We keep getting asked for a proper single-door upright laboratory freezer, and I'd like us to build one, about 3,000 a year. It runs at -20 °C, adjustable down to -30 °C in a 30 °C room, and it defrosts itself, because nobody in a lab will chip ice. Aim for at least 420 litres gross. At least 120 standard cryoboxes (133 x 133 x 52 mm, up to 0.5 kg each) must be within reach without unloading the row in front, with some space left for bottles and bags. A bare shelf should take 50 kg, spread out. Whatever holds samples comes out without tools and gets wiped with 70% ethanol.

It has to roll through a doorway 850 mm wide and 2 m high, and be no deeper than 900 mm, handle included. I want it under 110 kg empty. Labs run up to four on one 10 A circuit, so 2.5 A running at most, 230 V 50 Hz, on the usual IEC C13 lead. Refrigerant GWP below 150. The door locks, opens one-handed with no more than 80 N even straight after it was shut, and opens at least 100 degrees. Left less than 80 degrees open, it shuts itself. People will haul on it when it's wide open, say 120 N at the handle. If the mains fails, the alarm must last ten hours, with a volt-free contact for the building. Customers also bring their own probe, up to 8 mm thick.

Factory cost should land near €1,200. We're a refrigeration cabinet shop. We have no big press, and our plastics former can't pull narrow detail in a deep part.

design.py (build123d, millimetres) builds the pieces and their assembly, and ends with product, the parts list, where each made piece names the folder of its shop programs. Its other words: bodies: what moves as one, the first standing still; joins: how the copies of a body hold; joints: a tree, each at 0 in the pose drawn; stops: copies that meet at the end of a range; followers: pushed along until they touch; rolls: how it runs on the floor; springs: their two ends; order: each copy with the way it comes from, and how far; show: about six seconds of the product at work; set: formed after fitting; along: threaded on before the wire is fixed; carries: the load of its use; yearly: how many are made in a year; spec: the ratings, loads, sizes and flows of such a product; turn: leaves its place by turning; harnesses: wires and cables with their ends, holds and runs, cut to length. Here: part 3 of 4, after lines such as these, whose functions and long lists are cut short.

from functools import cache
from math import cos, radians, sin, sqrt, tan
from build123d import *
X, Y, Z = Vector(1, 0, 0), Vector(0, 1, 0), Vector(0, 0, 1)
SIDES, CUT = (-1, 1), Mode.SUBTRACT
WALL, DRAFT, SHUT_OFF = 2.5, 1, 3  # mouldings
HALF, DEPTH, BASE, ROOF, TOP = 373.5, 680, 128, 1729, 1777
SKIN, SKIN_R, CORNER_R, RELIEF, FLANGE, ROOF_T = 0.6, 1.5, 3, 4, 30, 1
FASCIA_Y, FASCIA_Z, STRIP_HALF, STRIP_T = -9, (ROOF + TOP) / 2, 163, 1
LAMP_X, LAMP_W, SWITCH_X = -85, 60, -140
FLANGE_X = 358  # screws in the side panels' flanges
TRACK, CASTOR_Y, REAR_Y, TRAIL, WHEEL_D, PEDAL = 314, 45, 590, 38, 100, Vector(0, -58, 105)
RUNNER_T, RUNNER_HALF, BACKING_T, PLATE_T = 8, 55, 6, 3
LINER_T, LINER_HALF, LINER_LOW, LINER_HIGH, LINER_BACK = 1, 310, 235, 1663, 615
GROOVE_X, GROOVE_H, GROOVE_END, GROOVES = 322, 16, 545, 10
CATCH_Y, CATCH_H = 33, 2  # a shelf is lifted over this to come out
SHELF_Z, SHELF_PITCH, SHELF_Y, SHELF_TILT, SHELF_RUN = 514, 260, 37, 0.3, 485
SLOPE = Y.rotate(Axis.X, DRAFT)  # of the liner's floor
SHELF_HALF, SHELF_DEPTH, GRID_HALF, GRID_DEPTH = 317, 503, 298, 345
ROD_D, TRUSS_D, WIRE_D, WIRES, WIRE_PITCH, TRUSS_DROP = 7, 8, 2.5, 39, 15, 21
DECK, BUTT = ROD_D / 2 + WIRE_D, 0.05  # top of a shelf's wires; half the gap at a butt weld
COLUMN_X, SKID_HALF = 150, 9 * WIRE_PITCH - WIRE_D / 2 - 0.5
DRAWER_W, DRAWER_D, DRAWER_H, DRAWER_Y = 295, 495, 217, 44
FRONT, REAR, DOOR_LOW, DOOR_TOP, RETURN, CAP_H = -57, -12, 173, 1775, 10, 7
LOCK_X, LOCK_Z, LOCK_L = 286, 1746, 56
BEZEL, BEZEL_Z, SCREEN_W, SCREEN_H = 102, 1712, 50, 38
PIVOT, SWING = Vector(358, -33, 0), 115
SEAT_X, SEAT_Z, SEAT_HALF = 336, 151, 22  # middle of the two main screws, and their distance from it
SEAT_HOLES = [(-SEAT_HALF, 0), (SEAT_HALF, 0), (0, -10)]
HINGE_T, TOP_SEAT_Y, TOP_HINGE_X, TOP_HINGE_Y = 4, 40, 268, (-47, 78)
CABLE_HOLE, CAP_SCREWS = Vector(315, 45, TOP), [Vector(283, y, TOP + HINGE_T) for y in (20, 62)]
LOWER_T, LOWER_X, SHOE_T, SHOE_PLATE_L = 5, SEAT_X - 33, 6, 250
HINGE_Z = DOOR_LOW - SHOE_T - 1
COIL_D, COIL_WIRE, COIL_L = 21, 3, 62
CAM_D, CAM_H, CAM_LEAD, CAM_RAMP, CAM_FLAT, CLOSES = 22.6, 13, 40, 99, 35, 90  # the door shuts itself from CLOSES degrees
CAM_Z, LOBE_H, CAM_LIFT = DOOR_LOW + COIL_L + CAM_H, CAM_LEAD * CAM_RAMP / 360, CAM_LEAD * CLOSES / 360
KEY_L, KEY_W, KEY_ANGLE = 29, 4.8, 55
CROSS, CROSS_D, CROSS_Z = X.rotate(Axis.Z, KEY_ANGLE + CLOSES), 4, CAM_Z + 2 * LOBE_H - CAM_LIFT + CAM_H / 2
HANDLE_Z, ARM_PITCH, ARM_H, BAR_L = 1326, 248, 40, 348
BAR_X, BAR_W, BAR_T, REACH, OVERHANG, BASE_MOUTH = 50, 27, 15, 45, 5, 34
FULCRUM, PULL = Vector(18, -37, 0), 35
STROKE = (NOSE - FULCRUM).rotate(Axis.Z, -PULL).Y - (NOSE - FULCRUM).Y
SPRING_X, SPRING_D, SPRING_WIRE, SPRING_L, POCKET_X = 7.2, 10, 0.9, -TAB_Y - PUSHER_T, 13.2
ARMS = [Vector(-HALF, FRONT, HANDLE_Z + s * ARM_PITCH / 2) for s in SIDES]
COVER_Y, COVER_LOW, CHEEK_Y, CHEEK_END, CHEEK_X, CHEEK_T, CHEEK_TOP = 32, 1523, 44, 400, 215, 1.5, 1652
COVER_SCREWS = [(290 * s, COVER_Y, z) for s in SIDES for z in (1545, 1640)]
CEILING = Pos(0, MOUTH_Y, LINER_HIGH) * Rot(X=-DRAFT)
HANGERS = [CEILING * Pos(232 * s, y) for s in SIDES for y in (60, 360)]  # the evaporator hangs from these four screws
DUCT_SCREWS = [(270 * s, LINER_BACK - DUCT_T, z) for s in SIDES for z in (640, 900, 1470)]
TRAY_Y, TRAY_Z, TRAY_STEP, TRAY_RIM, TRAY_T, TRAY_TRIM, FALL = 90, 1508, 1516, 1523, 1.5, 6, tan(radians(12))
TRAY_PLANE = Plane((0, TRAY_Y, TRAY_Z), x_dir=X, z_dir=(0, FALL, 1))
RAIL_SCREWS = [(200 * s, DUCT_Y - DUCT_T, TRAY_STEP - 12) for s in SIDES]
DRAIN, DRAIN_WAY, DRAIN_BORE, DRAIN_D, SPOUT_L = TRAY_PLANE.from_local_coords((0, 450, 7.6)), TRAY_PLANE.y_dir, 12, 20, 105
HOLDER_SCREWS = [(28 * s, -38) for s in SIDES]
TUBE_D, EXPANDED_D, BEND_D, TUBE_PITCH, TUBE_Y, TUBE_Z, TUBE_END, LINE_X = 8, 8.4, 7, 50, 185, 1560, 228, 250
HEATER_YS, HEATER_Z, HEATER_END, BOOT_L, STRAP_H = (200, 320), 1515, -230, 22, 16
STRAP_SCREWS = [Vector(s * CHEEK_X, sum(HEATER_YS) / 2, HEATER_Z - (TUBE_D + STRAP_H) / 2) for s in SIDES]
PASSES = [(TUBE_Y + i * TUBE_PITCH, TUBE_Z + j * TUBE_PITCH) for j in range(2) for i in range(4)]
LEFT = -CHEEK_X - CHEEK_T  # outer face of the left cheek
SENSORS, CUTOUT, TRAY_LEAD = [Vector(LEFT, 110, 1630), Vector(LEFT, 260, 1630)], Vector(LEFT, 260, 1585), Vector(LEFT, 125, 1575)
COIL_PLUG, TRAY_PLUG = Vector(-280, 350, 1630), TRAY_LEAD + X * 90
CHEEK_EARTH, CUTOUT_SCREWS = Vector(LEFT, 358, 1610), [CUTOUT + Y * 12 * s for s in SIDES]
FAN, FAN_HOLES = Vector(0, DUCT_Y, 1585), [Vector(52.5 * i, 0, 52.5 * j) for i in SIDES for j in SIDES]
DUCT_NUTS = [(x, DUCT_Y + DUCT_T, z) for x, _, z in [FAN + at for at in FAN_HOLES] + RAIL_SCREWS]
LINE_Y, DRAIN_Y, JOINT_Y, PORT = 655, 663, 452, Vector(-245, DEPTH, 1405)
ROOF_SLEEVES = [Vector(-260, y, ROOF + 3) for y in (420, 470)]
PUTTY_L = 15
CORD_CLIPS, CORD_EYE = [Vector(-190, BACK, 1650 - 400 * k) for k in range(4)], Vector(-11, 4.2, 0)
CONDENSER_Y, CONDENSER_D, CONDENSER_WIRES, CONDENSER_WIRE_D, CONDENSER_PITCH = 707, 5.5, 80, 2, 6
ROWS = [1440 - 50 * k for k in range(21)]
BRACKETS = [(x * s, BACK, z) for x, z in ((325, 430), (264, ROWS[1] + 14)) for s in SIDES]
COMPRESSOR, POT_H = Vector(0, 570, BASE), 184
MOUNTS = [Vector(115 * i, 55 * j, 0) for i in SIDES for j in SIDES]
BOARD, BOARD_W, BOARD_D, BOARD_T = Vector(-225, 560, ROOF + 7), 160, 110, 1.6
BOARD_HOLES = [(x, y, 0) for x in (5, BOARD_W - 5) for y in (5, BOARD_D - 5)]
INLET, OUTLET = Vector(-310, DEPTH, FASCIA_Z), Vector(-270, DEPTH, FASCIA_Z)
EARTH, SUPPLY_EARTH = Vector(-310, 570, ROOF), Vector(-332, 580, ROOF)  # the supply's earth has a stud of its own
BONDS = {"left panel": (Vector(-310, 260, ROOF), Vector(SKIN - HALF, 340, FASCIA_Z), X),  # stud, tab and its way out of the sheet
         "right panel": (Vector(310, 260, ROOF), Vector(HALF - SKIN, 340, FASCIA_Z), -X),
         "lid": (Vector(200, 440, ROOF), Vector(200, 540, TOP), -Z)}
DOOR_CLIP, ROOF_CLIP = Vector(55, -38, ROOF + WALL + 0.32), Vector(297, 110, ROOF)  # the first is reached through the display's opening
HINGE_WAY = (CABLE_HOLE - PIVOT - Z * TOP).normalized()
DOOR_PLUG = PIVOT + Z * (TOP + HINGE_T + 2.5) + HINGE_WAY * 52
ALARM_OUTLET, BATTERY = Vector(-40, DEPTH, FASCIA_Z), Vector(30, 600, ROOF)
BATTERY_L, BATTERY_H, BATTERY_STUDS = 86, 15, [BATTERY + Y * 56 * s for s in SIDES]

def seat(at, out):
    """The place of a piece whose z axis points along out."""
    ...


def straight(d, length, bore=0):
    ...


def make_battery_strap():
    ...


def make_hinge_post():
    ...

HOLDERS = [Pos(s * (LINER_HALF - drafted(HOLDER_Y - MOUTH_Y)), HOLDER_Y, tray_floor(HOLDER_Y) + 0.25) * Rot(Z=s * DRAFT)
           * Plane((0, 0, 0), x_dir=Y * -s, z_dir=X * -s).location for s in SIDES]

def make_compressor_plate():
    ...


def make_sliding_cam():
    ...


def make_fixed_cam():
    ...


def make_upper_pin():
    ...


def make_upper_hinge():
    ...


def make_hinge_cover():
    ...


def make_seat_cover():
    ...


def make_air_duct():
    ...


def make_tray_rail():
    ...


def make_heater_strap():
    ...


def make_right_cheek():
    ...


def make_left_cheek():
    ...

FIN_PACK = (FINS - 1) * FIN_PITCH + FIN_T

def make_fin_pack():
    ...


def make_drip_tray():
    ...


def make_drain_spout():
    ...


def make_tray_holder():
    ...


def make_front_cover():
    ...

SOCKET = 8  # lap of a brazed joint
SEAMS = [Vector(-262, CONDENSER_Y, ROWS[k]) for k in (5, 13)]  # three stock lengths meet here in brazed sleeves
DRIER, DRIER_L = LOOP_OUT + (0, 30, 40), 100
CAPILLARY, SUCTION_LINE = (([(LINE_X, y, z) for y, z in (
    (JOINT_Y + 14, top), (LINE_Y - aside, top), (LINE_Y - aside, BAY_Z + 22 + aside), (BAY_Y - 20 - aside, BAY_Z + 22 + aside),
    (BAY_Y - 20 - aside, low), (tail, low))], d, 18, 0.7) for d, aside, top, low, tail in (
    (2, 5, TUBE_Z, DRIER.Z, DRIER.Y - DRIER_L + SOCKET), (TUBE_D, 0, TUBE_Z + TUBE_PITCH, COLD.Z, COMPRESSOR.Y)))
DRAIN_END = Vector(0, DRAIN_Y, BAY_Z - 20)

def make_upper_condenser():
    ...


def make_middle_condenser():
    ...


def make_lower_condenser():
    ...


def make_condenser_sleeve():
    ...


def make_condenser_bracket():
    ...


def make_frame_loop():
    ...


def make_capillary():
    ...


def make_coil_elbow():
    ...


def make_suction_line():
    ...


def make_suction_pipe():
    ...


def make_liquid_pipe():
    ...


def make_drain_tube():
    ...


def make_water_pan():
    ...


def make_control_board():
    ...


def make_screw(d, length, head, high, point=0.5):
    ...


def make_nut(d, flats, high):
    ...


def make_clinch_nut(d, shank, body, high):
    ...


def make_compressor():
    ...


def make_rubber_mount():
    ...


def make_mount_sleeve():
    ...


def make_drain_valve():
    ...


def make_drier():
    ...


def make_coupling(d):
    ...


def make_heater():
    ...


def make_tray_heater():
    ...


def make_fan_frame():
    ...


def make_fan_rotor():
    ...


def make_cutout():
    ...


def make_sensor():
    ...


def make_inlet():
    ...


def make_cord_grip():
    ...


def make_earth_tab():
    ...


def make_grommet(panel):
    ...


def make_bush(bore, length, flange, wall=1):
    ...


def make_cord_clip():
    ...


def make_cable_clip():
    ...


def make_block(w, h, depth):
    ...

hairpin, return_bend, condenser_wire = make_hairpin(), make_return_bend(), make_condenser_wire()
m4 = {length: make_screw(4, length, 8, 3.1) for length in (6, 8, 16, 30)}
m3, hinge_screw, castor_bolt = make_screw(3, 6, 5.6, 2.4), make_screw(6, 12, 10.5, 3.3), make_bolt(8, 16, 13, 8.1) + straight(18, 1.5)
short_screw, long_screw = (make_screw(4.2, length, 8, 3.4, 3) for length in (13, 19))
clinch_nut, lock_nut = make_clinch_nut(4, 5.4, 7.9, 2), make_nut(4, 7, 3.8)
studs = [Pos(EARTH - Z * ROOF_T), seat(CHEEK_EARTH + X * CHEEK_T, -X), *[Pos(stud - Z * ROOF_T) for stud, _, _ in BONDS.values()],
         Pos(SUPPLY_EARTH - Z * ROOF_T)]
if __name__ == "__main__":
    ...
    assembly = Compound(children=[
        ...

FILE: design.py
        Pos(PIVOT + Z * CAM_Z) * Rot(Z=KEY_ANGLE) * make_sliding_cam(),  # Sliding cam-1
        Plane(PIVOT + Z * (CROSS_Z - CAM_H / 2), CROSS, -Z).location * make_fixed_cam(),  # Fixed cam-1
        seat(PIVOT + Z * CROSS_Z - CROSS * 11, CROSS) * straight(CROSS_D, 22, 2.4),  # Cross pin-1
        make_upper_hinge(),  # Upper hinge-1
        make_hinge_post(),  # Hinge post-1
        Pos(PIVOT + Z * (TOP - 10)) * make_upper_pin(),  # Upper pin-1
        *[seat(PIVOT + Z * z, way) * make_bush(7.5, 8.5, 12, 0.75) for z, way in ((TOP - 10, -Z), (TOP + HINGE_T + 1, Z))],  # Cable bush
        Pos(CABLE_HOLE + Z * HINGE_T) * make_grommet(HINGE_T),  # Hinge grommet-1
        Pos(PIVOT + Z * (DOOR_TOP - 0.2)) * make_bush(12, 9, 20),  # Upper bush-1
        make_hinge_cover(),  # Hinge cover-1
        *[Pos(at + Z * 2) * m4[6] for at in CAP_SCREWS],  # Cap screw
        make_seat_cover(),  # Seat cover-1
        *[seat((SEAT_X + u, -LOWER_T, SEAT_Z + v), -Y) * hinge_screw for u, v in SEAT_HOLES],  # Hinge screw
        *[seat((s * SEAT_HALF - SEAT_X, -2, SEAT_Z), -Y) * hinge_screw for s in SIDES],  # Hinge screw
        *[Pos(FLANGE_X, TOP_SEAT_Y + s * SEAT_HALF, TOP + HINGE_T) * hinge_screw for s in SIDES],  # Hinge screw

        make_air_duct(),  # Air duct-1
        *[seat(at, Y) * clinch_nut for at in DUCT_NUTS],  # Clinch nut
        make_tray_rail(),  # Tray rail-1
        make_left_cheek(),  # Left cheek-1
        make_right_cheek(),  # Right cheek-1
        *[seat((x, CHEEK_Y + CHEEK_T, z), Y) * clinch_nut for x, _, z in COVER_SCREWS],  # Clinch nut
        *[seat(at, X * -s) * clinch_nut for s, at in zip(SIDES, STRAP_SCREWS)],  # Clinch nut
        seat((-FIN_PACK / 2, 0, 0), X) * make_fin_pack(),  # Fin pack-1
        *[Pos(0, y, z) * hairpin for y, z in PASSES[::2]],  # Hairpin
        *[Pos(0, y, z) * return_bend for y, z in PASSES[1::4]],  # Return bend
        Pos(0, *PASSES[0]) * Rot(X=90) * return_bend,  # Return bend-3
        *[Pos(Z=z) * make_coil_elbow() for _, z in PASSES[3::4]],  # Coil elbow
        seat((LINE_X, JOINT_Y, TUBE_Z), Y) * make_coupling(CAPILLARY[1]),  # Capillary coupling-1
        seat((LINE_X, JOINT_Y, TUBE_Z + TUBE_PITCH), Y) * make_coupling(TUBE_D),  # Suction coupling-1
        make_heater(),  # Defrost heater-1
        *[seat(at, X * s) * Pos(Z=CHEEK_T) * make_heater_strap() for s, at in zip(SIDES, STRAP_SCREWS)],  # Heater strap
        *[seat(at, X * s) * Pos(Z=2 * CHEEK_T) * m4[6] for s, at in zip(SIDES, STRAP_SCREWS)],  # Strap screw
        seat(CUTOUT, -X) * make_cutout(),  # Cut-out-1
        *[seat(at + X * CHEEK_T, X) * make_clinch_nut(3, 4.2, 6.3, 1.5) for at in CUTOUT_SCREWS],  # Cut-out nut
        *[seat(at - X * 0.8, -X) * m3 for at in CUTOUT_SCREWS],  # Cut-out screw
        *[seat(at, -X) * make_sensor() for at in SENSORS],  # Sensor
        seat(FAN, -Y) * make_fan_frame(),  # Fan frame-1
        seat(FAN, -Y) * make_fan_rotor(),  # Fan rotor-1
        seat(TRAY_LEAD, -X) * make_grommet(CHEEK_T),  # Cheek grommet-1
        make_drip_tray(),  # Drip tray-1
        make_drain_spout(),  # Drain spout-1
        TRAY_PLANE.location * Pos(Z=TRAY_T) * make_tray_heater(),  # Tray heater-1
        *[place * make_tray_holder() for place in HOLDERS],  # Tray holder
        make_front_cover(),  # Front cover-1
        *[seat(FAN + at - Y * 25, -Y) * m4[30] for at in FAN_HOLES],  # Fan screw
        *[seat(at, -Y) * short_screw for at in DUCT_SCREWS],  # Duct screw
        *[seat(at, -Y) * m4[6] for at in RAIL_SCREWS],  # Rail screw
        *[place * seat(Z * -CHEEK_T, -Z) * short_screw for place in HANGERS],  # Hanger screw
        *[seat(at, -Y) * m4[16] for at in COVER_SCREWS],  # Cover screw
        *[place * Pos(u, v, WALL) * long_screw for place in HOLDERS for u, v in HOLDER_SCREWS],  # Holder screw

        Pos(COMPRESSOR) * make_compressor_plate(),  # Compressor plate-1
        Pos(COMPRESSOR) * make_compressor(),  # Compressor-1
        *[Pos(COMPRESSOR + at) * make_rubber_mount() for at in MOUNTS],  # Compressor mount
        *[Pos(COMPRESSOR + at) * make_mount_sleeve() for at in MOUNTS],  # Mount sleeve
        *[Pos(COMPRESSOR + at - Z * PLATE_T) * straight(6, 35) for at in MOUNTS],  # Mount stud
        *[Pos(COMPRESSOR + at + Z * 23.5) * (make_nut(6, 10, 6) + straight(14.2, 1.2, 6)) for at in MOUNTS],  # Mount nut
        Pos(COMPRESSOR + Z * POT_H) * make_water_pan(),  # Water pan-1
        Pos(COMPRESSOR + Z * (POT_H + 36)) * make_screw(5, 8, 9.5, 3.7),  # Pan screw-1
        make_upper_condenser(),  # Upper condenser-1
        make_middle_condenser(),  # Middle condenser-1
        make_lower_condenser(),  # Lower condenser-1
        *[seat(at - X * SOCKET, X) * make_condenser_sleeve() for at in SEAMS],  # Condenser sleeve
        *[Pos(CONDENSER_PITCH * (k - (CONDENSER_WIRES - 1) / 2), CONDENSER_Y - s * (CONDENSER_D + CONDENSER_WIRE_D) / 2, ROWS[-1] - 10) * condenser_wire
          for s in SIDES for k in range(CONDENSER_WIRES)],  # Condenser wire
        *[Pos(at) * Rot(Y=180 * (at[0] < 0)) * make_condenser_bracket() for at in BRACKETS],  # Condenser bracket
        *[seat(Y + at, Y) * short_screw for at in BRACKETS],  # Bracket screw
        make_frame_loop(),  # Frame loop-1
        make_liquid_pipe(),  # Liquid pipe-1
        seat(DRIER, -Y) * make_drier(),  # Drier-1
        make_capillary(),  # Capillary-1
        make_suction_line(),  # Suction line-1
        make_suction_pipe(),  # Suction pipe-1
        make_drain_tube(),  # Drain tube-1
        seat(DRAIN_END, -Z) * make_drain_valve(),  # Drain valve-1

        Pos(BOARD) * make_control_board(),  # Control board-1
        *[Pos(BOARD + at - Z * 8) * straight(4.2, 8, 3) for at in BOARD_HOLES],  # Standoff
        *[Pos(BOARD + at + Z * BOARD_T) * m3 for at in BOARD_HOLES],  # Board screw
        seat(INLET, Y) * make_inlet(),  # Mains inlet-1
        seat(OUTLET, Y) * make_cord_grip(),  # Cord grip-1
        *[seat(at, Y) * make_cord_clip() for at in CORD_CLIPS],  # Cord clip
        *[seat(at + Y * 2.4, Y) * short_screw for at in CORD_CLIPS],  # Clip screw
        seat(ALARM_OUTLET, Y) * make_grommet(ROOF_T),  # Grommet-1
        *[place * straight(4, 12) for place in studs],  # Earth stud
        *[place * Pos(Z=z) * lock_nut for place, z in zip(studs, (2.6, 2.3, 2, 2, 2, 2))],  # Earth nut
        *[seat(tab, out) * make_earth_tab() for _, tab, out in BONDS.values()],  # Earth tab
        *[place * make_cable_clip() for place in (Pos(DOOR_CLIP) * Rot(X=DRAFT), Pos(ROOF_CLIP) * Rot(Z=90))],  # Cable clip
        Pos(BATTERY) * make_block(52, BATTERY_L, BATTERY_H),  # Battery-1
        Pos(BATTERY) * make_battery_strap(),  # Battery strap-1
        *[Pos(at + Z * ROOF_T) * lock_nut for at in BATTERY_STUDS],  # Roof nut
        seat((LAMP_X, FASCIA_Y, ROOF + 3), Y) * make_block(LAMP_W, 6, 15),  # Lamp-1
        seat((SWITCH_X, FASCIA_Y + WALL, FASCIA_Z), Y) * make_block(23, 14, 6),  # Door switch-1
    ])


def copies(name, last, first=1):
    return [f"{name}-{k}" for k in range(first, last + 1)]


def joined(many, one, how):
    return [[name, one, how] for name in many]


def paired(a, b, count, how):
    return [[f"{a}-{k}", f"{b}-{k}", how] for k in range(1, count + 1)]


def put(names, way=None, travel=40, **words):
    return {"put": [names] if isinstance(names, str) else names, **({"from": way, "travel": travel} if way else {}), **words}


def group(name, *steps):
    return {"group": name, "steps": list(steps)}


def joint(name, kind, on, at, axis, **words):
    return {"name": name, "type": kind, "on": on, "moves": name, "at": at, "axis": axis, **words}


def share(name, each, k):
    """The copies that belong to the k-th shelf or basket."""
    return copies(name, each * k, each * (k - 1) + 1)


PAIR = (1, 2)
RACKS = [(f"Shelf frame-{k}", share("Shelf rod", 2, k), share("Shelf wire", WIRES, k), share("Truss", 4, k), share("Truss tie", 2, k)) for k in range(1, 5)]
RACKS.append(("Grid frame-1", ["Grid rod-1"], copies("Grid wire", WIRES), copies("Truss", 19, 17), []))
PUTTY = {"Mains putty": (2, 1.3), "Signal putty": (3, 1.5)}  # wall sleeve, grams
GASKETS, RETAINERS = (copies(f"{name} upright", 2) + copies(f"{name} cross", 2) for name in ("Gasket", "Retainer"))
ROOF_STUDS = [*copies("Standoff", 4), *copies("Roof stud", 8), "Earth stud-1", *copies("Earth stud", 6, 3)]
STEEL, GALVANISED, MILD, STRONG, ALUMINIUM = "steel DC01", "galvanised steel DX51D", "mild steel S235", "structural steel S355", "aluminium 5052-H32"
PAINT, WHITE = "white paint", "white plastic"
MADE = {  # material and finish: pieces
    (STEEL, PAINT): ["Side panel", "Floor pan", "Top rail", "Lid", "Door skin", "Seat cover"],
    (GALVANISED, "zinc steel"): ["Back sheet", "Roof", "Lid bearer", "Battery strap", "Compressor plate"],
    (GALVANISED, PAINT): ["Air duct", "Tray rail"],
    (MILD, "zinc steel"): ["Runner", "Hinge post", "Shoe plate", "Handle plate", "Lock keeper", "Lower hinge", "Upper hinge"],
    (STRONG, "zinc steel"): ["Backing plate", "Lower pin", "Stop pin"],
    ("structural steel S500MC", "black paint"): ["Door shoe"],
    (STRONG, "#d9dcdd paint"): ["Shelf frame", "Shelf rod", "Shelf wire", "Truss", "Truss tie", "Grid frame", "Grid rod", "Grid wire"],
    (MILD, PAINT): ["Basket rim", "Basket rib", "Basket stave"],
    (MILD, "black paint"): ["Upper condenser", "Middle condenser", "Lower condenser", "Condenser sleeve", "Condenser wire"],
    (STEEL, "black paint"): ["Condenser bracket"],
    ("stainless steel 303", "stainless steel"): ["Upper pin"],
    ("stainless steel 304", "stainless steel"): ["Pusher"],
    ("spring steel", "blackened steel"): ["Pusher spring", "Closer spring"],
    ("copper", "copper"): ["Frame loop", "Capillary", "Return bend", "Coil elbow", "Suction line", "Suction pipe", "Liquid pipe"],
    (ALUMINIUM, "aluminium"): ["Left cheek", "Right cheek", "Heater strap"],
    ("aluminium 3003-H14", "aluminium"): ["Fin pack"],
    ("aluminium 6063-T6", PAINT): ["Handle bar", "Handle lever"],
    ("PA6-GF30", WHITE): ["Handle base"],
    ("HIPS", WHITE): ["Liner", "Shelf guide", "Door liner", "Drip tray", "Drain spout", "Front cover", "Tray holder", "Screw anchor", "Drawer grip"],
    ("PS", "clear"): ["Drawer"],
    ("ABS", WHITE): ["Door header", "Door cap", "Hinge cover"],
    ("ABS V0", WHITE): ["Fascia"],
    ("PVC", WHITE): ["Wall sleeve", "Drain tube", "Retainer upright", "Retainer cross"],
    ("acetal (POM)", WHITE): ["Sliding cam"],
    ("PA6", WHITE): ["Fixed cam"],
    ("PP", "black plastic"): ["Water pan"],
    ("PC", "#1c1c1e plastic"): ["Bezel", "Fascia strip"],
    ("TPE", "#e4e5e6 plastic"): ["Gasket upright", "Gasket cross", "Port plug"],
    ("foam", "#e9dfb4 plastic"): ["Cabinet foam", "Door foam"],
    ("FR4", "green plastic"): ["Control board"]}


def unit(name, material, finish, grams, **words):
    return {"bought": name, "material": material, "finish": finish, "grams": grams, **words}


def thread(male, d, pitch, low, high):
    return [{"male": male, "d": d, "pitch": pitch, "from": [0, 0, low], "to": [0, 0, high]}]


def socket(ref, **words):
    return {"board": "Control board-1", "ref": ref, **words}


def end(on, by, at, out, **words):
    return {"on": on, "by": by, "at": at, "out": out, **words}


def tape(on, at, along, **words):
    return {"by": "tape", "on": on, "at": at, "along": along, **words}


def earthed(k, out):
    return end("Earth stud-1", "ring M4", EARTH + Z * 0.8 * k, out, row=Z)


def inline(by, at, out, mates, **words):
    return {"by": by, "at": at, "out": out, "mates": mates, **words}


def sealed(putty, sleeve):
    return {"by": putty, "at": sleeve - Z * PUTTY_L / 2, "along": -Z}


def act(name, moved, to, grip, at, by, curve):
    return {"act": name, "joint": moved, "from": 0, "to": to, "grip": grip, "at": at, "hold": "Floor pan-1", "by": by, "curve": curve, "source": "worked"}


LIVE, NEUTRAL, PE = (f"0.75 mm2 {colour}" for colour in ("brown", "blue", "green-yellow"))
DISPLAY_WIRES = [(k, net, f"AWG26 {colour} flex") for k, (net, colour) in enumerate((("+5V", "red"), ("GND", "black"), ("TX", "white"), ("RX", "grey")), 1)]
HARNESSES = [
    {"name": "Mains", "after": "Mains inlet-1",
     "ends": {"board": socket("J1", keyed="white housing"), "stud": end("Earth stud-6", "ring M4", SUPPLY_EARTH, Y, row=Z),
              "inlet": end("Mains inlet-1", "spade 6.3", INLET + (0, -27, -3), -Y, row=X, pitch=14),
              "pin": end("Mains inlet-1", "spade 6.3", INLET + (0, -27, -7), -Y)},
     "runs": [["inlet", 95, "board"], ["pin", 75, "stud"]],
     "wires": [["N", "inlet.1", "board.1", NEUTRAL, 2], ["L", "inlet.2", "board.3", LIVE, 2], ["PE", "pin.1", "stud.1", PE]]},
    {"name": "Compressor", "after": "Mains inlet-1",
     "ends": {"board": socket("J2", keyed="black housing", fitted_in_place=True), "stud": earthed(0, X),
              "jacket": {"by": "strip", "at": OUTLET - Y * 80, "along": Y},
              "pot": end("Compressor-1", "screw", COMPRESSOR + (-130, 0, 75), -X, row=Y, pitch=4)},
     "holds": {"grip": {"by": "Cord grip-1", "at": OUTLET, "along": Y},
               **{f"back {k}": {"by": f"Cord clip-{k}", "at": at + CORD_EYE, "along": -Z} for k, at in enumerate(CORD_CLIPS, 1)}},
     "runs": [["board", 52, "jacket"], ["stud", 75, "jacket"],
              ["jacket", 80, "grip", 150, "back 1", 401, "back 2", 401, "back 3", 401, "back 4", 335, CORD_CLIPS[-1] + CORD_EYE - Z * 70, "pot"]],
     "wires": [["COMP", "board.1", "jacket.1", LIVE, 1.6], ["N", "board.3", "jacket.2", NEUTRAL, 1.6], ["PE", "stud.1", "jacket.3", PE]],
     "cables": [{"kind": "3x0.75 cable", "d": 5.7, "from": "jacket", "to": "pot",
                 "cores": [["COMP", "1", "1", "brown", 1.6], ["N", "2", "2", "blue", 1.6], ["PE", "3", "3", "green-yellow"]]}]},
    {"name": "Defrost", "after": "Mains inlet-1",
     "ends": {"board": socket("J3", keyed="red housing", fitted_in_place=True), "stud": earthed(1, -Y),
              "plug": inline("Deutsch 3", COIL_PLUG, Y, "Coil heater.plug")},
     "holds": {"roof": tape("Roof-1", [-290, 510, ROOF + 3], -Y), "putty": sealed("Mains putty-1", ROOF_SLEEVES[0])},
     "runs": [["board", 115, "roof"], ["stud", 60, "roof"], ["roof", 105, ROOF_SLEEVES[0] + (-8, 22, 24), "putty", 150, ROOF_SLEEVES[0] - Z * 88, "plug"]],
     "wires": [["HEAT", "board.1", "plug.1", LIVE + " silicone", 1.1], ["N", "board.3", "plug.2", NEUTRAL + " silicone", 1.1],
               ["PE", "stud.1", "plug.3", PE + " silicone"]]},
    {"name": "Coil heater", "after": "Cut-out screw-1",  # on the wet side every live end is moulded in or has a sealed plug
     "ends": {"plug": inline("Deutsch 3", COIL_PLUG, -Y, "Defrost.plug"),
              "tray": inline("Deutsch 2", TRAY_PLUG, -X, "Tray heater.plug", fitted_in_place=True),
              "cheek": end("Earth stud-2", "ring M4", CHEEK_EARTH, -Z, row=-X),
              "cutout": end("Cut-out-1", "lead", CUTOUT - X * 14, -X, row=Z, pitch=6),
              **{name: end("Defrost heater-1", "lead", [HEATER_END - BOOT_L, y, HEATER_Z], -X) for name, y in zip(("front", "rear"), HEATER_YS)},
              "sheath": end("Defrost heater-1", "lead", [HEATER_END - 4, HEATER_YS[1] + 6, HEATER_Z], Y)},
     "holds": {"fork": {"at": COIL_PLUG + (0, -90, -18), "along": -Z}, "side": tape("Left cheek-1", [LEFT - 2.5, 168, CUTOUT.Z], -Y)},
     "runs": [["plug", 72, "fork"], ["fork", 60, "cutout"], ["fork", 140, "cheek"], ["cheek", 110, "sheath"], ["fork", 140, "rear"],
              ["fork", 140, "front"], ["fork", 125, "side", 130, TRAY_LEAD - X * 8, "tray"]],
     "wires": [["HEAT", "plug.1", "cutout.2", LIVE + " silicone", 1.1], ["CUT", "cutout.1", "rear.1", LIVE + " silicone", 0.9],
               ["N", "plug.2", "front.1", NEUTRAL + " silicone", 1.1],
               ["PE", "plug.3", "cheek.1", PE + " silicone"], ["PE", "cheek.1", "sheath.1", PE + " silicone"],
               ["CUT", "cutout.1", "tray.1", LIVE + " silicone", 0.2], ["N", "front.1", "tray.2", NEUTRAL + " silicone", 0.2]]},
    {"name": "Tray heater", "after": "@tray",  # plugged from the front, once the tray is home
     "ends": {"plug": inline("Deutsch 2", TRAY_PLUG, X, "Coil heater.tray"),
              "foil": end("Tray heater-1", "lead", TRAY_PLANE.from_local_coords((0, 35, TRAY_T + 5)), TRAY_PLANE.z_dir, row=X)},
     "runs": [["plug", 148, "foil"]],
     "wires": [["CUT", "plug.1", "foil.1", LIVE + " silicone", 0.2], ["N", "plug.2", "foil.2", NEUTRAL + " silicone", 0.2]]},
    *[{"name": f"Earth of the {name}", "after": "Mains inlet-1",
       "ends": {"stud": end(f"Earth stud-{k + 2}", "ring M4", stud, Y, row=Z), "tab": end(f"Earth tab-{k}", "spade 6.3", tab + out * 3, out)},
       "runs": [["stud", 130, "tab"]], "wires": [["PE", "stud.1", "tab.1", PE]]} for k, (name, (stud, tab, out)) in enumerate(BONDS.items(), 1)],
    {"name": "Fan and sensors", "after": "Mains inlet-1",
     "ends": {"board": socket("J4", fitted_in_place=True), "fan": end("Fan frame-1", "lead", FAN + (-60, -12, 15), -X),
              "air": end("Sensor-1", "lead", SENSORS[0] - X * 6, -X), "coil": end("Sensor-2", "lead", SENSORS[1] - X * 6, -X)},
     "holds": {"roof": tape("Roof-1", [-190, 470, ROOF + 2.5], -X), "putty": sealed("Signal putty-1", ROOF_SLEEVES[1]),
               "fork": {"at": ROOF_SLEEVES[1] - Z * 100, "along": -Z},
               "cheek": tape("Left cheek-1", [LEFT - 2, 340, 1630], -Y), "duct": tape("Air duct-1", FAN + (-190, -2, 15), X)},
     "runs": [{"via": ["board", 135, "roof", 95, ROOF_SLEEVES[1] + (22, 0, 24), "putty", 94, "fork"], "cover": "twisted"},
              ["fork", 130, "duct", 135, "fan"], ["fork", 145, "cheek", 95, "coil"], ["cheek", 265, "air"]],
     "wires": [["+12V", "board.1", "fan.1", "AWG24 red", 0.3], ["FAN", "board.2", "fan.2", "AWG24 black", 0.3],
               ["AIR", "board.3", "air.1", "AWG26 white"], ["GND", "board.4", "air.2", "AWG26 black"],
               ["COIL", "board.5", "coil.1", "AWG26 grey"], ["GND", "board.6", "coil.2", "AWG26 black"]]},
    {"name": "Fascia", "after": "Mains inlet-1",
     "ends": {"board": socket("J5"), "lamp": end("Lamp-1", "lead", [LAMP_X, FASCIA_Y + 15, ROOF + 3], Y),
              "reed": end("Door switch-1", "lead", [SWITCH_X, FASCIA_Y + WALL + 6, FASCIA_Z], Y)},
     "holds": {f"roof {k}": tape("Roof-1", [-122, 500 - 140 * k, ROOF + 2], -Y) for k in range(4)},
     "runs": [{"via": ["board", 85, "roof 0", 142, "roof 1", 142, "roof 2", 142, "roof 3"], "cover": "twisted"},
              ["roof 3", 90, "lamp"], ["roof 3", 90, "reed"]],
     "wires": [["GND", "board.1", "reed.1", "AWG26 black"], ["DOOR", "board.2", "reed.2", "AWG26 white"],
               ["LAMP", "board.4", "lamp.1", "AWG26 grey", 0.1], ["+12V", "board.5", "lamp.2", "AWG26 red", 0.1]]},
    {"name": "Battery", "after": "Mains inlet-1",
     "ends": {"board": socket("J7"), "pack": end("Battery-1", "lead", BATTERY + (-26, -15, 10), -X)},
     "runs": [["board", 90, "pack"]],
     "wires": [["BATT", "board.1", "pack.1", "AWG24 red", 0.2], ["GND", "board.2", "pack.2", "AWG24 black", 0.2]]},
    {"name": "Door", "after": "Switch magnet-1",  # twists in the hollow hinge pin; its contacts are threaded through, and get their housing under the hinge's cover
     "ends": {"plug": inline("PicoBlade 4", DOOR_PLUG, -HINGE_WAY, "Hinge.plug", after="@upper hinge", fitted_in_place=True),
              "display": end("Display-1", "JST PH 4", [0, FRONT + 14, BEZEL_Z + 4], Y, row=X)},
     "holds": {"door": {"by": "Cable clip-1", "at": DOOR_CLIP + Z * 3, "along": X}},
     "runs": [{"via": ["display", 120, [25, DOOR_CLIP.Y, ROOF + 12], "door"], "cover": "twisted"},
              {"via": ["door", 405, PIVOT + (-40, 0, ROOF + 8), PIVOT + Z * (TOP - 15), PIVOT + Z * (TOP + 8), "plug"], "cover": "grey sleeve"}],
     "wires": [[net, f"plug.{k}", f"display.{k}", kind, 0.1] for k, net, kind in DISPLAY_WIRES]},
    {"name": "Hinge", "after": "@upper hinge",
     "ends": {"board": socket("J6"), "plug": inline("PicoBlade 4", DOOR_PLUG, HINGE_WAY, "Door.plug")},
     "holds": {"hinge": {"by": "Cable clip-2", "at": ROOF_CLIP + Z * 3, "along": Y},
               **{f"roof {k}": tape("Roof-1", [270 - 112 * k, 215 + 92 * k, ROOF + 2], Y - X) for k in range(4)}},
     "runs": [{"via": ["plug", 142, CABLE_HOLE + Z * 8, CABLE_HOLE - Z * 10, "hinge"], "cover": "grey sleeve"},
              {"via": ["hinge", 115, "roof 0", 148, "roof 1", 148, "roof 2", 148, "roof 3", 100, "board"], "cover": "twisted"}],
     "wires": [[net, f"board.{k}", f"plug.{k}", kind, 0.1] for k, net, kind in DISPLAY_WIRES]}]

SWIVEL = "braked swivel castor, 100 mm wheel, 128 high, holes at 80 x 60, 150 kg"
FIXED = "rigid castor, 100 mm wheel, 125 high, holes at 80 x 60, 150 kg"
LOCK = "cam lock 19 x 56, cam 21 x 16 x 3, 2 keys, 150 N mm"
POT = "hermetic compressor R290, 230 V 220 W, with starter, overload protector and rubber mounts"
BLOWER = "axial fan 120 x 120 x 25, 12 V 3.6 W, 135 m3/h, for -40 C"
BAR_GRIP = [BAR_X - HALF, FRONT - REACH + BAR_T / 2, HANDLE_Z]

product = {
    "name": "Upright laboratory freezer, 472 L",
    "yearly": 3000,

    "pieces": {
        **{name: {"folder": name.lower().replace(" ", "_"), "material": material, "finish": finish}
           for (material, finish), names in MADE.items() for name in names},
        "Hairpin": {"folder": "hairpin", "material": "copper", "finish": "copper", "set": True},
        **{f"{name} screw": {"bought": "TAPPING 4.2x13"} for name in ("Fascia", "Duct", "Bracket", "Hanger", "Clip")},
        "Holder screw": {"bought": "TAPPING 4.2x19"},
        "Shoe screw": {"bought": "ISO10642 M5x16"},
        # the machine screws of hinges, handle, fan and water pan go in with thread locker
        **{f"{name} screw": {"bought": f"ISO7045 {size}"} for name, size in {
            "Board": "M3x6", "Cut-out": "M3x6", "Lid": "M4x6", "Rail": "M4x6", "Strap": "M4x6", "Cap": "M4x6", "Handle": "M4x8", "Cover": "M4x16",
            "Fan": "M4x30", "Pan": "M5x8", "Bar": "M5x14"}.items()},
        "Hinge screw": {"bought": "ISO7380 M6x12"},
        "Clinch nut": {"bought": "CLINCH M4"},
        "Cut-out nut": {"bought": "CLINCH M3"},
        "Standoff": {"bought": "STANDOFF M3x8"},
        "Mount stud": {"bought": "STUD M6x35"},
        "Switch magnet": {"bought": "MAGNET 10x3"},
        **{f"{name} stud": {"bought": "STUD M4x12"} for name in ("Earth", "Roof")},
        **{f"{name} nut": unit("nut M4 with captive toothed lock washer", MILD, "zinc steel", 0.9, threads=thread(False, 4, 0.7, 0, 3.8))
           for name in ("Earth", "Roof")},
        "Weld nut": unit("round-base weld nut M4 x 5, base 15, plain", MILD, PAINT, 1.5, threads=thread(False, 4, 0.7, 0, 5)),
        "Earth tab": unit("weld-on earth tab 6.3 x 0.8, plain", MILD, "steel", 0.8),
        "Mount nut": unit("serrated flange nut M6, class 8, zinc plated, DIN 6923", "steel", "zinc steel", 3.8, threads=thread(False, 6, 1, 0, 6)),
        "Castor bolt": unit("serrated hex flange bolt M8 x 16, class 8.8, zinc plated, DIN 6921", "steel", "zinc steel", 16,
                            threads=thread(True, 8, 1.25, -2.5, -16)),
        "Handle pin": unit("knurled pin 5 x 40, straight knurl 5.25 x 2 at one end", "stainless steel 303", "stainless steel", 6),
        "Cross pin": unit("roll pin 4 x 22 to ISO 8752", "spring steel", "oiled spring steel", 1.4),
        "Castor plate": unit(SWIVEL, "zinc steel", "zinc steel", 295),
        "Castor fork": unit(SWIVEL, "zinc steel", "zinc steel", 362),
        "Castor pedal": unit(SWIVEL, "zinc steel", "zinc steel", 62),
        "Front wheel": unit(SWIVEL, "rubber", "black rubber", 198),
        "Castor bracket": unit(FIXED, "zinc steel", "zinc steel", 334),
        "Rear wheel": unit(FIXED, "rubber", "black rubber", 256),
        "Lock barrel": unit(LOCK, "zinc die-cast", "chrome", 48, threads=thread(True, 19, 1, -LOCK_L, 0)),
        "Lock plug": unit(LOCK, "zinc die-cast", "chrome", 50),
        "Lock cam": unit(LOCK, "zinc steel", "zinc steel", 11),
        "Lock nut": unit(LOCK, "zinc steel", "zinc steel", 3, threads=thread(False, 19, 1, 0, 3)),
        "Blanking plug": unit("hole plug 19 mm, flat head 25", "PA6", WHITE, 1, flexible=True),
        "Upper bush": unit("flanged plain bush 12 x 14 x 9, flange 20, plastic", "PA6", "dark grey plastic", 0.8),
        "Cable bush": unit("nylon cable bush 7.5 x 9 x 8.5, flange 12", "PA6", "dark grey plastic", 0.2),
        "Lower bush": unit("flanged composite bush 10 x 12 x 7, flange 18", "mild steel strip with sintered bronze and PTFE lining", "tin-plated steel", 2.9),
        **{name: unit(f"butyl sealing putty, {grams} g", "rubber", "grey plastic", grams) for name, (_, grams) in PUTTY.items()},
        "Drain valve": unit("silicone duckbill valve for a 20 mm tube", "silicone", "light grey plastic", 2.6),
        # ferrite bonded in rubber
        "Long magnet": unit("flexible magnet strip 10 x 3 x 1531, 9 N a metre", "rubber", "black rubber", 165),
        "Short magnet": unit("flexible magnet strip 10 x 3 x 690, 9 N a metre", "rubber", "black rubber", 75),
        "Relief valve": unit("pressure equalising valve for freezers, 25 x 70", "ABS", "light grey plastic", 22),
        "Compressor": unit(POT, MILD, "black paint", 10500, threads=thread(False, 5, 0.8, POT_H + 24, POT_H + 34)),
        "Compressor mount": unit(POT, "rubber", "black rubber", 12),
        "Mount sleeve": unit(POT, MILD, "zinc steel", 9),
        "Drier": unit("copper filter-drier 15 g, for tubes 5.5 and 2", "copper", "copper", 32),
        "Capillary coupling": unit("brass press-ring tube coupling for refrigerant, 7 to 2", "brass", "brass", 9),
        "Suction coupling": unit("brass press-ring tube coupling for refrigerant, 7 to 8", "brass", "brass", 12),
        "Defrost heater": unit("U tubular defrost heater 230 V 200 W with thermal fuse, vulcanised ends and earth lead, IP67",
                               "stainless steel 304", "stainless steel", 230),
        "Tray heater": unit("self-adhesive foil heater with drain tail, 230 V 40 W, double insulated, IP67", "PVC", "aluminium", 200, flexible=True),
        "Cut-out": unit("potted bimetal disc thermostat with leads, IP67, 40 C, opens when hot, 10 A", "phenolic", "black plastic", 6),
        "Sensor": unit("push-in NTC sensor 10k, 6 x 30", "PVC", "black plastic", 3),
        "Fan frame": unit(BLOWER, "PBT-GF30", "black plastic", 100),
        "Fan rotor": unit(BLOWER, "PBT-GF30", "dark grey plastic", 70),
        "Cheek grommet": unit("silicone grommet for a 12 mm hole, 12 x 8, 1.5 mm panel", "silicone", "black rubber", 1, flexible=True),
        "Hinge grommet": unit("rubber grommet for a 12 mm hole, 12 x 8, 4 mm panel", "rubber", "black rubber", 1, flexible=True),
        "Grommet": unit("rubber grommet for a 12 mm hole, 12 x 8, 1 mm panel", "rubber", "black rubber", 1, flexible=True),  # for the owner's alarm cable
        "Cable clip": unit("self-adhesive cable clip 3", "PA6", WHITE, 0.4),
        "Cord clip": unit("nylon P-clip 6 mm, 10 wide, M4, black", "PA6", "black plastic", 0.7, flexible=True),
        "Cord grip": unit("snap-in cord grip for 6 mm cord and a 12 x 10.8 hole", "PA6", "black plastic", 1.6),
        "Mains inlet": unit("IEC appliance inlet C14, 10 A, with fuse, snap-in, 1 mm panel", "PA6", "black plastic", 17),  # T4A, in the live pole
        "Display": unit("2.4 inch serial touch display, 5 V 0.5 W", "glass", "#26282c plastic", 26),
        "Lamp": unit("LED lamp bar 12 V 1 W", "PC", "clear", 6),
        "Door switch": unit("reed switch, flat, 23 x 14 x 6", "ABS", WHITE, 3),
        "Battery": unit("NiMH battery pack 7.2 V 2000 mAh with fuse", "PVC", "green plastic", 170)},
    "bodies": {
        "cabinet": ["Floor pan-1"],
        "door": ["Door skin-1", "Door header-1", "Door cap-1", "Door liner-1", "Door foam-1", "Bezel-1", "Display-1", "Lock barrel-1",
                 "Lock nut-1", "Blanking plug-1", "Switch magnet-1", "Door shoe-1", "Lower bush-1", "Upper bush-1", "Cable clip-1",
                 "Shoe plate-1", *GASKETS, *RETAINERS, *copies("Handle screw", 4), *copies("Shoe screw", 4),
                 *[f"{name}-{k}" for name in ("Long magnet", "Short magnet", "Handle base", "Handle plate", "Handle pin") for k in PAIR]],
        "handle": ["Handle bar-1", *copies("Handle lever", 2), *copies("Bar screw", 2)],
        "lock": ["Lock plug-1", "Lock cam-1"],
        "fan": ["Fan rotor-1"],
        "closer": ["Sliding cam-1", "Closer spring-1"],
        **{f"pusher {k}": [f"Pusher-{k}", f"Pusher spring-{k}"] for k in PAIR},
        **{f"shelf {k}": [edge, *sum(layers, [])] for k, (edge, *layers) in enumerate(RACKS[:4], 1)},
        **{f"drawer {k}": [f"Drawer-{k}", f"Drawer grip-{k}"] for k in range(1, 7)},
        **{f"basket {k}": [f"Basket rim-{k}", *share("Basket rib", 8, k), *share("Basket stave", 7, k)] for k in PAIR},
        **{f"{name.lower()} {k}": [f"{name}-{k}"] for name in ("Castor fork", "Castor pedal", "Front wheel", "Rear wheel") for k in PAIR}},
    "joins": [
        # the foam bonds to all that it is poured round
        *joined(["Floor pan-1", "Back sheet-1", "Top rail-1", "Roof-1", "Liner-1", "Frame loop-1", "Suction line-1", "Drain tube-1",
                 "Relief valve-1", *copies("Side panel", 2), *copies("Runner", 2), *copies("Wall sleeve", 3), *copies("Screw anchor", 22),
                 *copies("Shelf guide", 2 * GROOVES)], "Cabinet foam-1", "glue"),
        *joined(["Door skin-1", "Door header-1", "Door cap-1", "Door liner-1", "Shoe plate-1", *RETAINERS, *copies("Handle plate", 2)], "Door foam-1", "glue"),
        # sealing tape in the laps holds the shell until it is foamed; the tape over corner reliefs and short butts is left out
        *[j for k in PAIR for j in joined([f"Runner-{k}", "Back sheet-1", "Roof-1", "Liner-1"], f"Side panel-{k}", "glue")],
        *joined([*copies("Runner", 2), "Back sheet-1", "Liner-1"], "Floor pan-1", "glue"),
        ["Top rail-1", "Liner-1", "glue"], ["Roof-1", "Back sheet-1", "glue"], *joined(RETAINERS, "Door liner-1", "glue"),
        *joined(copies("Shelf guide", 2 * GROOVES), "Liner-1", "glue"),
        # adhesive tape, solvent cement and sealant
        ["Fascia strip-1", "Fascia-1", "glue"], ["Lamp-1", "Fascia strip-1", "glue"], ["Door switch-1", "Fascia-1", "glue"],
        ["Battery-1", "Roof-1", "glue"], ["Bezel-1", "Door skin-1", "glue"], ["Display-1", "Bezel-1", "glue"], ["Tray heater-1", "Drip tray-1", "glue"],
        ["Switch magnet-1", "Door header-1", "glue"], ["Drain spout-1", "Drip tray-1", "glue"],
        ["Cable clip-1", "Door header-1", "glue"], ["Cable clip-2", "Roof-1", "glue"], *paired("Drawer grip", "Drawer", 6, "glue"),
        *[[f"{name}-1", f"Wall sleeve-{k}", "glue"] for name, (k, _) in PUTTY.items()],
        # fillet welds
        *paired("Backing plate", "Runner", 2, "weld"), *joined(["Lower pin-1", "Stop pin-1"], "Lower hinge-1", "weld"),
        # resistance welds; a wire is welded at every crossing and listed once
        *[j for k in PAIR for j in joined([*share("Weld nut", 2, k), f"Earth tab-{k}"], f"Side panel-{k}", "weld")], ["Earth tab-3", "Lid-1", "weld"],
        *[j for edge, rods, wires, *_ in RACKS for j in joined(rods + wires, edge, "weld")],
        *[[a, b, "weld"] for edge, rods, _, trusses, ties in RACKS for a, b in [*zip(trusses, [edge, *rods, edge]), *zip(ties, trusses[1:])]],
        *[j for k in PAIR for j in joined(share("Basket rib", 8, k) + share("Basket stave", 7, k), f"Basket rim-{k}", "weld")],
        *joined(copies("Condenser wire", 2 * CONDENSER_WIRES), "Middle condenser-1", "weld"), *joined(copies("Lid bearer", 5), "Roof-1", "weld"),
        *[[f"Condenser bracket-{k}", "Lower condenser-1" if k == 2 else "Upper condenser-1", "weld"] for k in range(1, 5)],
        # the gasket's corners are hot-plate welded
        *[[a, b, "weld"] for a in GASKETS[:2] for b in GASKETS[2:]],
        *[[gasket, retainer, "snap"] for gasket, retainer in zip(GASKETS, RETAINERS)],
        *[[a, b, "solder"] for circuit in (
            ["Coil elbow-1", "Hairpin-2", "Return bend-1", "Hairpin-1", "Return bend-3", "Hairpin-3", "Return bend-2", "Hairpin-4", "Coil elbow-2"],
            ["Suction line-1", "Suction pipe-1", "Compressor-1", "Upper condenser-1", "Condenser sleeve-1", "Middle condenser-1",
             "Condenser sleeve-2", "Lower condenser-1", "Frame loop-1", "Liquid pipe-1", "Drier-1", "Capillary-1"])
          for a, b in zip(circuit, circuit[1:])],
        ["Capillary-1", "Suction line-1", "solder"],
        # inside the liner the tubes are joined cold, with hand tongs
        *[j for k, line in zip(PAIR, ("Capillary", "Suction line")) for j in joined([f"Coil elbow-{k}", f"{line}-1"], f"{line.split()[0]} coupling-1", "crimp")],
        *[j for plate in ("Fin pack-1", "Left cheek-1", "Right cheek-1") for j in joined(copies("Hairpin", 4), plate, "crimp")],
        # self-clinching nuts, studs and standoffs
        *joined(["Earth stud-2", *copies("Cut-out nut", 2), *copies("Clinch nut", 8, 7), "Clinch nut-11"], "Left cheek-1", "press"),
        *joined([*copies("Clinch nut", 10, 9), "Clinch nut-12"], "Right cheek-1", "press"), *joined(copies("Clinch nut", 6), "Air duct-1", "press"),
        *joined(ROOF_STUDS, "Roof-1", "press"), *joined(copies("Mount stud", 4), "Compressor plate-1", "press"),
        ["Upper pin-1", "Upper hinge-1", "press"], ["Port plug-1", "Wall sleeve-1", "press"], ["Drain valve-1", "Drain tube-1", "press"],
        # bushes, spring pin and knurls are sold oversize and drawn as fitted
        ["Lower bush-1", "Door shoe-1", "press"], ["Upper bush-1", "Door header-1", "press"], ["Cross pin-1", "Lower pin-1", "press"],
        *joined(copies("Cable bush", 2), "Upper pin-1", "press"), *paired("Handle pin", "Handle base", 2, "press"),
        *joined(["Mains inlet-1", "Cord grip-1", "Grommet-1"], "Roof-1", "snap"), ["Hinge grommet-1", "Upper hinge-1", "snap"],
        *joined(["Cheek grommet-1", *copies("Sensor", 2)], "Left cheek-1", "snap"), ["Blanking plug-1", "Door skin-1", "snap"],
        *joined(copies("Truss", 19, 17), "Liner-1", "rests"),
        *[["Drip tray-1", bearer, "rests"] for bearer in ("Tray rail-1", *copies("Tray holder", 2))],
        *[["Defrost heater-1", strap, "rests"] for strap in copies("Heater strap", 2)]],
    "joints": [
        joint("door", "hinge", "cabinet", PIVOT + Z * HINGE_Z, Z, range=[0, SWING], holds_by=["Sliding cam-1", "Fixed cam-1"]),
        joint("closer", "slide", "door", PIVOT + Z * CAM_Z, -Z, range=[0, CAM_LIFT]),
        joint("handle", "hinge", "door", ARMS[0] + FULCRUM, -Z, range=[0, PULL], after={"door": 0.45}),  # the pushers open the door so far
        *[joint(f"pusher {k}", "slide", "door", at, Y, range=[0, STROKE]) for k, at in zip(PAIR, ARMS)],
        joint("lock", "hinge", "door", [-LOCK_X, FRONT, LOCK_Z], Y, range=[0, 90], holds_by=["Lock plug-1", "Lock barrel-1"]),
        joint("fan", "hinge", "cabinet", FAN, Y),
        # a shelf only rests in its guides: its front is lifted over their catches, and at their end it is taken away
        *[joint(f"shelf {k + 1}", "turn-slide", "cabinet", [0, SHELF_Y + SHELF_DEPTH, SHELF_Z + k * SHELF_PITCH], -Y.rotate(Axis.X, -SHELF_TILT),
                about=-X, range={"turn": [0, 1], "slide": [0, SHELF_RUN]}, lifts_off=True, after={"door": SWING, f"shelf {k + 1}.turn": SHELF_TILT})
          for k in range(4)],
        *[joint(f"drawer {k + 1}", "slide", f"shelf {k // 2 + 1}", [SIDES[k % 2] * COLUMN_X, DRAWER_Y, SHELF_Z + k // 2 * SHELF_PITCH + DECK], -Y,
                range=[0, DRAWER_D + 15], comes_out=True, lifts_off=True, after={"door": SWING}) for k in range(6)],
        *[joint(f"basket {k}", "slide", "cabinet", [s * COLUMN_X, SHELF_Y, LINER_LOW + 31], -SLOPE,
                range=[0, 1200], loose=True, after={"door": SWING}) for k, s in zip(PAIR, SIDES)],
        *[j for k, s in zip(PAIR, SIDES) for j in (
            joint(f"castor fork {k}", "hinge", "cabinet", [s * TRACK, CASTOR_Y, BASE], Z),
            joint(f"front wheel {k}", "hinge", f"castor fork {k}", [s * TRACK, CASTOR_Y - TRAIL, WHEEL_D / 2], X),
            joint(f"castor pedal {k}", "hinge", f"castor fork {k}", PEDAL + (s * TRACK, CASTOR_Y, 0), X, range=[0, 15],
                  holds_by=[f"Castor pedal-{k}", f"Castor fork-{k}"]),
            joint(f"rear wheel {k}", "hinge", "cabinet", [s * TRACK, REAR_Y, WHEEL_D / 2], X))]],
    "stops": [{"joint": "door", "at": 0, "between": ["Gasket cross-1", "Floor pan-1"]},
              {"joint": "door", "at": SWING, "between": ["Door shoe-1", "Stop pin-1"]},
              *[{"joint": "handle", "at": angle, "between": ["Handle lever-1", "Handle base-1"]} for angle in (0, PULL)]],
    "followers": [{"joint": "closer", "between": ["Sliding cam-1", "Fixed cam-1"], "toward": -1},
                  *[{"joint": f"pusher {k}", "between": [f"Pusher-{k}", f"Handle lever-{k}"], "toward": -1} for k in PAIR]],
    "springs": [{"copy": "Closer spring-1", "from": ["door", PIVOT + Z * DOOR_LOW], "to": ["closer", PIVOT + Z * (DOOR_LOW + COIL_L)]},
                *[{"copy": f"Pusher spring-{k}", "from": ["door", at + X * SPRING_X], "to": [f"pusher {k}", at + (SPRING_X, -SPRING_L, 0)]}
                  for k, at in zip(PAIR, ARMS)]],
    "rolls": {"along": [0, 1, 0], "wheels": [[f"{name.lower()} {k}", f"{name}-{k}"] for name in ("Front wheel", "Rear wheel") for k in PAIR]},
    # every shelf bears 600 N; those under drawers are loaded through them
    "carries": [*[{"on": rack[2], "newtons": 600} for rack in RACKS[3:]], *[{"on": [f"Drawer-{k}"], "newtons": 150} for k in range(1, 7)]],
    "harnesses": HARNESSES,
    "spec": {
        "size": [747, None, 1793], "volts": 230, "watts": 250,
        "hot": {"Defrost heater-1": 300, "Tray heater-1": 30},  # the bare bend is that hot; the legs in the fins stay under 80
        "range_c": [-35, 35], "meets": ["water", "ethanol"],
        "loads": [{"joint": "handle", "newtons": 150}, {"joint": "door", "newtons": 150}, {"in": "Upper condenser-1", "bar": 25}],
        "flows": [{"of": "water", "bar": 0, "in": DRAIN + DRAIN_WAY * 20, "out": DRAIN_END + Z * 10, "bore": 8}],
        "work": [{"drive": "handle", "by": "hand", "out": "pusher 1", "travel": 7, "newtons": 100}],
        "acts": [
            act("pull the handle to break the seal", "handle", PULL, "Handle bar-1", BAR_GRIP, [*copies("Pusher spring", 2), "suction"],
                [[0, 5], [8, 7], [10, 30], [20, 12], [PULL, 12]]),
            act("door", "door", SWING, "Handle base-2", ARMS[1] + (15, -20, 0),
                [*copies("Long magnet", 2), *copies("Short magnet", 2), "Closer spring-1", ["Sliding cam-1", "Fixed cam-1"], "suction"],
                [[0, 45], [0.5, 8], [2, 2.4], [CLOSES - 2, 3.8], [CLOSES + 2, 1], [SWING, 1]]),
            act("drawer", "drawer 5", 350, "Drawer grip-5", [-COLUMN_X, DRAWER_Y - 11, SHELF_Z + 2 * SHELF_PITCH + DRAWER_H - 8],
                [["Drawer-5", "Shelf wire-88"]], [[0, 5], [10, 3.5], [350, 3.5]]),
            act("pull a basket out", "basket 1", 250, "Basket rim-1", [-COLUMN_X, SHELF_Y - 3, LINER_LOW + 205],
                [["Basket rib-1", "Grid wire-10"]], [[0, 2.5], [10, 1.7], [250, 1.7]]),
            act("slide a shelf out", "shelf 4.slide", SHELF_RUN, "Shelf frame-4", [7, SHELF_Y, SHELF_Z + 3 * SHELF_PITCH],
                [["Shelf frame-4", f"Shelf guide-{GROOVES}"]], [[0, 11], [10, 9], [SHELF_RUN, 9]]),
            act("turn the key", "lock", 90, "Lock plug-1", [-LOCK_X, FRONT - 2.5, LOCK_Z], ["Lock barrel-1"], [[0, 150], [10, 80], [90, 150]]),
            act("tread on the castor brake", "castor pedal 1", 15, "Castor pedal-1", PEDAL + (-TRACK, CASTOR_Y - 44, -18),
                ["Castor fork-1"], [[0, 20], [10, 100], [15, 30]])]},
    "order": [
        *[group(f"runner {k}", put(f"Runner-{k}"), put(f"Backing plate-{k}", -Y)) for k in PAIR],
        *[group(f"side {k}", put(f"Side panel-{k}"), put(share("Weld nut", 2, k), -Z), put(f"Earth tab-{k}", X * -s)) for k, s in zip(PAIR, SIDES)],
        group("roof", put("Roof-1"), put(copies("Lid bearer", 5), Z), put(ROOF_STUDS, -Z), put("Hinge post-1", Z), put(copies("Roof nut", 6, 3), Z)),
        group("heat exchanger", put("Suction line-1"), put("Capillary-1", X)),
        group("liner", put("Liner-1"), put(copies("Screw anchor", 6), Y), put(copies("Screw anchor", 8, 7), -X), put(copies("Screw anchor", 10, 9), X),
              put(copies("Screw anchor", 14, 11), Z), *[put(share("Shelf guide", GROOVES, k), path=[Y * 1.2, X * s * 40]) for k, s in zip(PAIR, SIDES)],
              put("@heat exchanger", Y, 240)),
        group("back", put("Back sheet-1"), put(copies("Screw anchor", 22, 15), -Y), put("Drain tube-1", Z)),
        put("Floor pan-1"), put("@runner 1", Z), put("@runner 2", Z), put("Frame loop-1", Z), put("@liner", Y, 700),
        put("@back", Y, 240), put("Top rail-1", -Y), put("@roof", Z), put("@side 1", -X, 60), put("@side 2", X, 60),
        put("Wall sleeve-1", Y, 100), put(copies("Wall sleeve", 3, 2), Z, 100), put("Relief valve-1", -Y, 100),
        put("Cabinet foam-1", in_place="poured"),
        group("compressor", put("Compressor plate-1"), put(copies("Mount stud", 4), -Z),
              put(["Compressor-1", *copies("Compressor mount", 4), *copies("Mount sleeve", 4)], Z), put(copies("Mount nut", 4), Z)),
        put("@compressor", -Z, 240),
        *[put([f"{name}-{k}" for name in names], -Z) for k in PAIR
          for names in (("Castor plate", "Castor fork", "Castor pedal", "Front wheel"), ("Castor bracket", "Rear wheel"))],
        put(copies("Castor bolt", 16), -Z, 20),
        group("duct", put("Air duct-1"), put(copies("Clinch nut", 6), Y), put("Tray rail-1", -Y), put(copies("Rail screw", 2), -Y)),
        put("@duct", -Y, 700), put(copies("Duct screw", 6), -Y), put(["Fan frame-1", "Fan rotor-1"], -Y), put(copies("Fan screw", 4), -Y),
        group("left cheek", put("Left cheek-1"), put(["Earth stud-2", *copies("Cut-out nut", 2), "Clinch nut-11"], X), put(copies("Clinch nut", 8, 7), Y)),
        group("right cheek", put("Right cheek-1"), put("Clinch nut-12", -X), put(copies("Clinch nut", 10, 9), Y)),
        group("evaporator", put("Fin pack-1"), put("@left cheek", -X), put("@right cheek", X), put(copies("Hairpin", 4), -X, 500),
              put(copies("Return bend", 3) + copies("Coil elbow", 2), X), put(["Capillary coupling-1", "Suction coupling-1"], Y),
              put("Defrost heater-1", -Z, 80), put(copies("Heater strap", 2), -Z), *[put(f"Strap screw-{k}", X * s) for k, s in zip(PAIR, SIDES)],
              put([*copies("Sensor", 2), "Cut-out-1", "Cheek grommet-1"], -X), put(copies("Cut-out screw", 2), -X), put("Earth nut-2", -X)),
        put("@evaporator", -Y, 620), put(copies("Hanger screw", 4), path=[CEILING.z_axis.direction * -260, Y * -600]),
        put("Drier-1", Y), put(["Liquid pipe-1", "Suction pipe-1"], Y),
        put("Lock keeper-1", Z), put(copies("Roof nut", 2), Z),
        put("Fascia-1", -Y), put(copies("Fascia screw", 3), Y), put("Fascia strip-1", -Y), put(["Lamp-1", "Door switch-1"], Y),
        put(["Control board-1", "Battery-1", "Cable clip-2"], Z), put(copies("Board screw", 4), Z), put(copies("Cord clip", 4), Y),
        put("Battery strap-1", Z), put(copies("Roof nut", 8, 7), Z),
        put(["Mains inlet-1", "Cord grip-1", "Grommet-1"], Y), put(copies("Clip screw", 4), Y), put(["Earth nut-1", *copies("Earth nut", 6, 3)], Z, 60),
        put([f"{name}-1" for name in PUTTY], in_place="poured"),  # kneaded in round the leads
        group("tray", put("Drip tray-1"), put("Drain spout-1", DRAIN_WAY), put("Tray heater-1", Z, 120)),
        put("@tray", path=[DRAIN_WAY * -85, Z * -110, Y * -620]), put(copies("Tray holder", 2), -Z),
        put(copies("Holder screw", 2), X.rotate(Axis.Z, -DRAFT), 60), put(copies("Holder screw", 4, 3), -X.rotate(Axis.Z, DRAFT), 60),
        put("Front cover-1", -Y, 80), put(copies("Cover screw", 4), -Y),
        group("condenser", put("Middle condenser-1"), put("Condenser sleeve-1", X), put("Condenser sleeve-2", -X, 20),
              put("Upper condenser-1", path=[X * 12, Y * 120]), put("Lower condenser-1", path=[X * -12, Y * 120]),
              *[put(share("Condenser wire", CONDENSER_WIRES, k), Y * -s) for k, s in zip(PAIR, SIDES)], put(copies("Condenser bracket", 4), -Y)),
        put("@condenser", Y, 120), put(copies("Bracket screw", 4), Y, 60), put("Port plug-1", path=[Y * 13, X * -3, Y * 40]),
        # the plastic pan goes over the compressor's stubs once they are brazed and the circuit is charged
        put("Water pan-1", path=[Z * 35, Y * 50, Z * -30, Y * 160]), put("Pan screw-1", path=[Z * 14, Y * 160]),
        put("Drain valve-1", path=[Z * -11, Y * 80]),
        *[step for edge, *layers in RACKS for step in (
            group(f"rack {edge}", put(edge), *[put(layer, way) for layer, way in zip(layers, (Z, Z, -Z, -Z)) if layer]),
            put(f"@rack {edge}", path=[Z * (CATCH_H + 1), Y * -600]))],
        *[step for k in range(1, 7) for step in (
            group(f"drawer {k}", put(f"Drawer-{k}"), put(f"Drawer grip-{k}", -Y)), put(f"@drawer {k}", -Y, 600))],
        *[step for k in PAIR for step in (
            group(f"basket {k}", put(f"Basket rim-{k}"), put(share("Basket rib", 8, k), Z, 230), put(share("Basket stave", 7, k), Z, 230)),
            put(f"@basket {k}", -SLOPE, 450))],
        group("shoe", put("Door shoe-1"), put("Lower bush-1", -Z)),
        group("lower hinge", put("Lower hinge-1"), put(["Lower pin-1", "Stop pin-1"], Z)),
        # the cams are greased, and pressed down on the spring while the cross pin is driven
        group("closer", put("@lower hinge"), *[put(name, Z, 120) for name in ("@shoe", "Closer spring-1", "Sliding cam-1", "Fixed cam-1")],
              put("Cross pin-1", -CROSS)),
        group("inner door", put("Door liner-1"), *[put(strip, -Y) for strip in RETAINERS]),
        group("cap", put("Door cap-1"), put("Shoe plate-1", Z)),
        *[group(f"seal {strip}", put(strip), put(magnet, way, 1600)) for strip, magnet, way
          in zip(GASKETS, copies("Long magnet", 2) + copies("Short magnet", 2), (Z, Z, X, X))],
        group("gasket", put(f"@seal {GASKETS[0]}"), *[put(f"@seal {GASKETS[k]}", way) for k, way in ((2, -Z), (1, Z), (3, Z))]),
        group("header", put("Door header-1"), put(["Switch magnet-1", "Cable clip-1"], -Y, 60)),
        group("display", put("Bezel-1"), put("Display-1", Y)),
        group("handle", put("Handle bar-1"), put(copies("Handle lever", 2), Y), put(copies("Bar screw", 2), Y)),
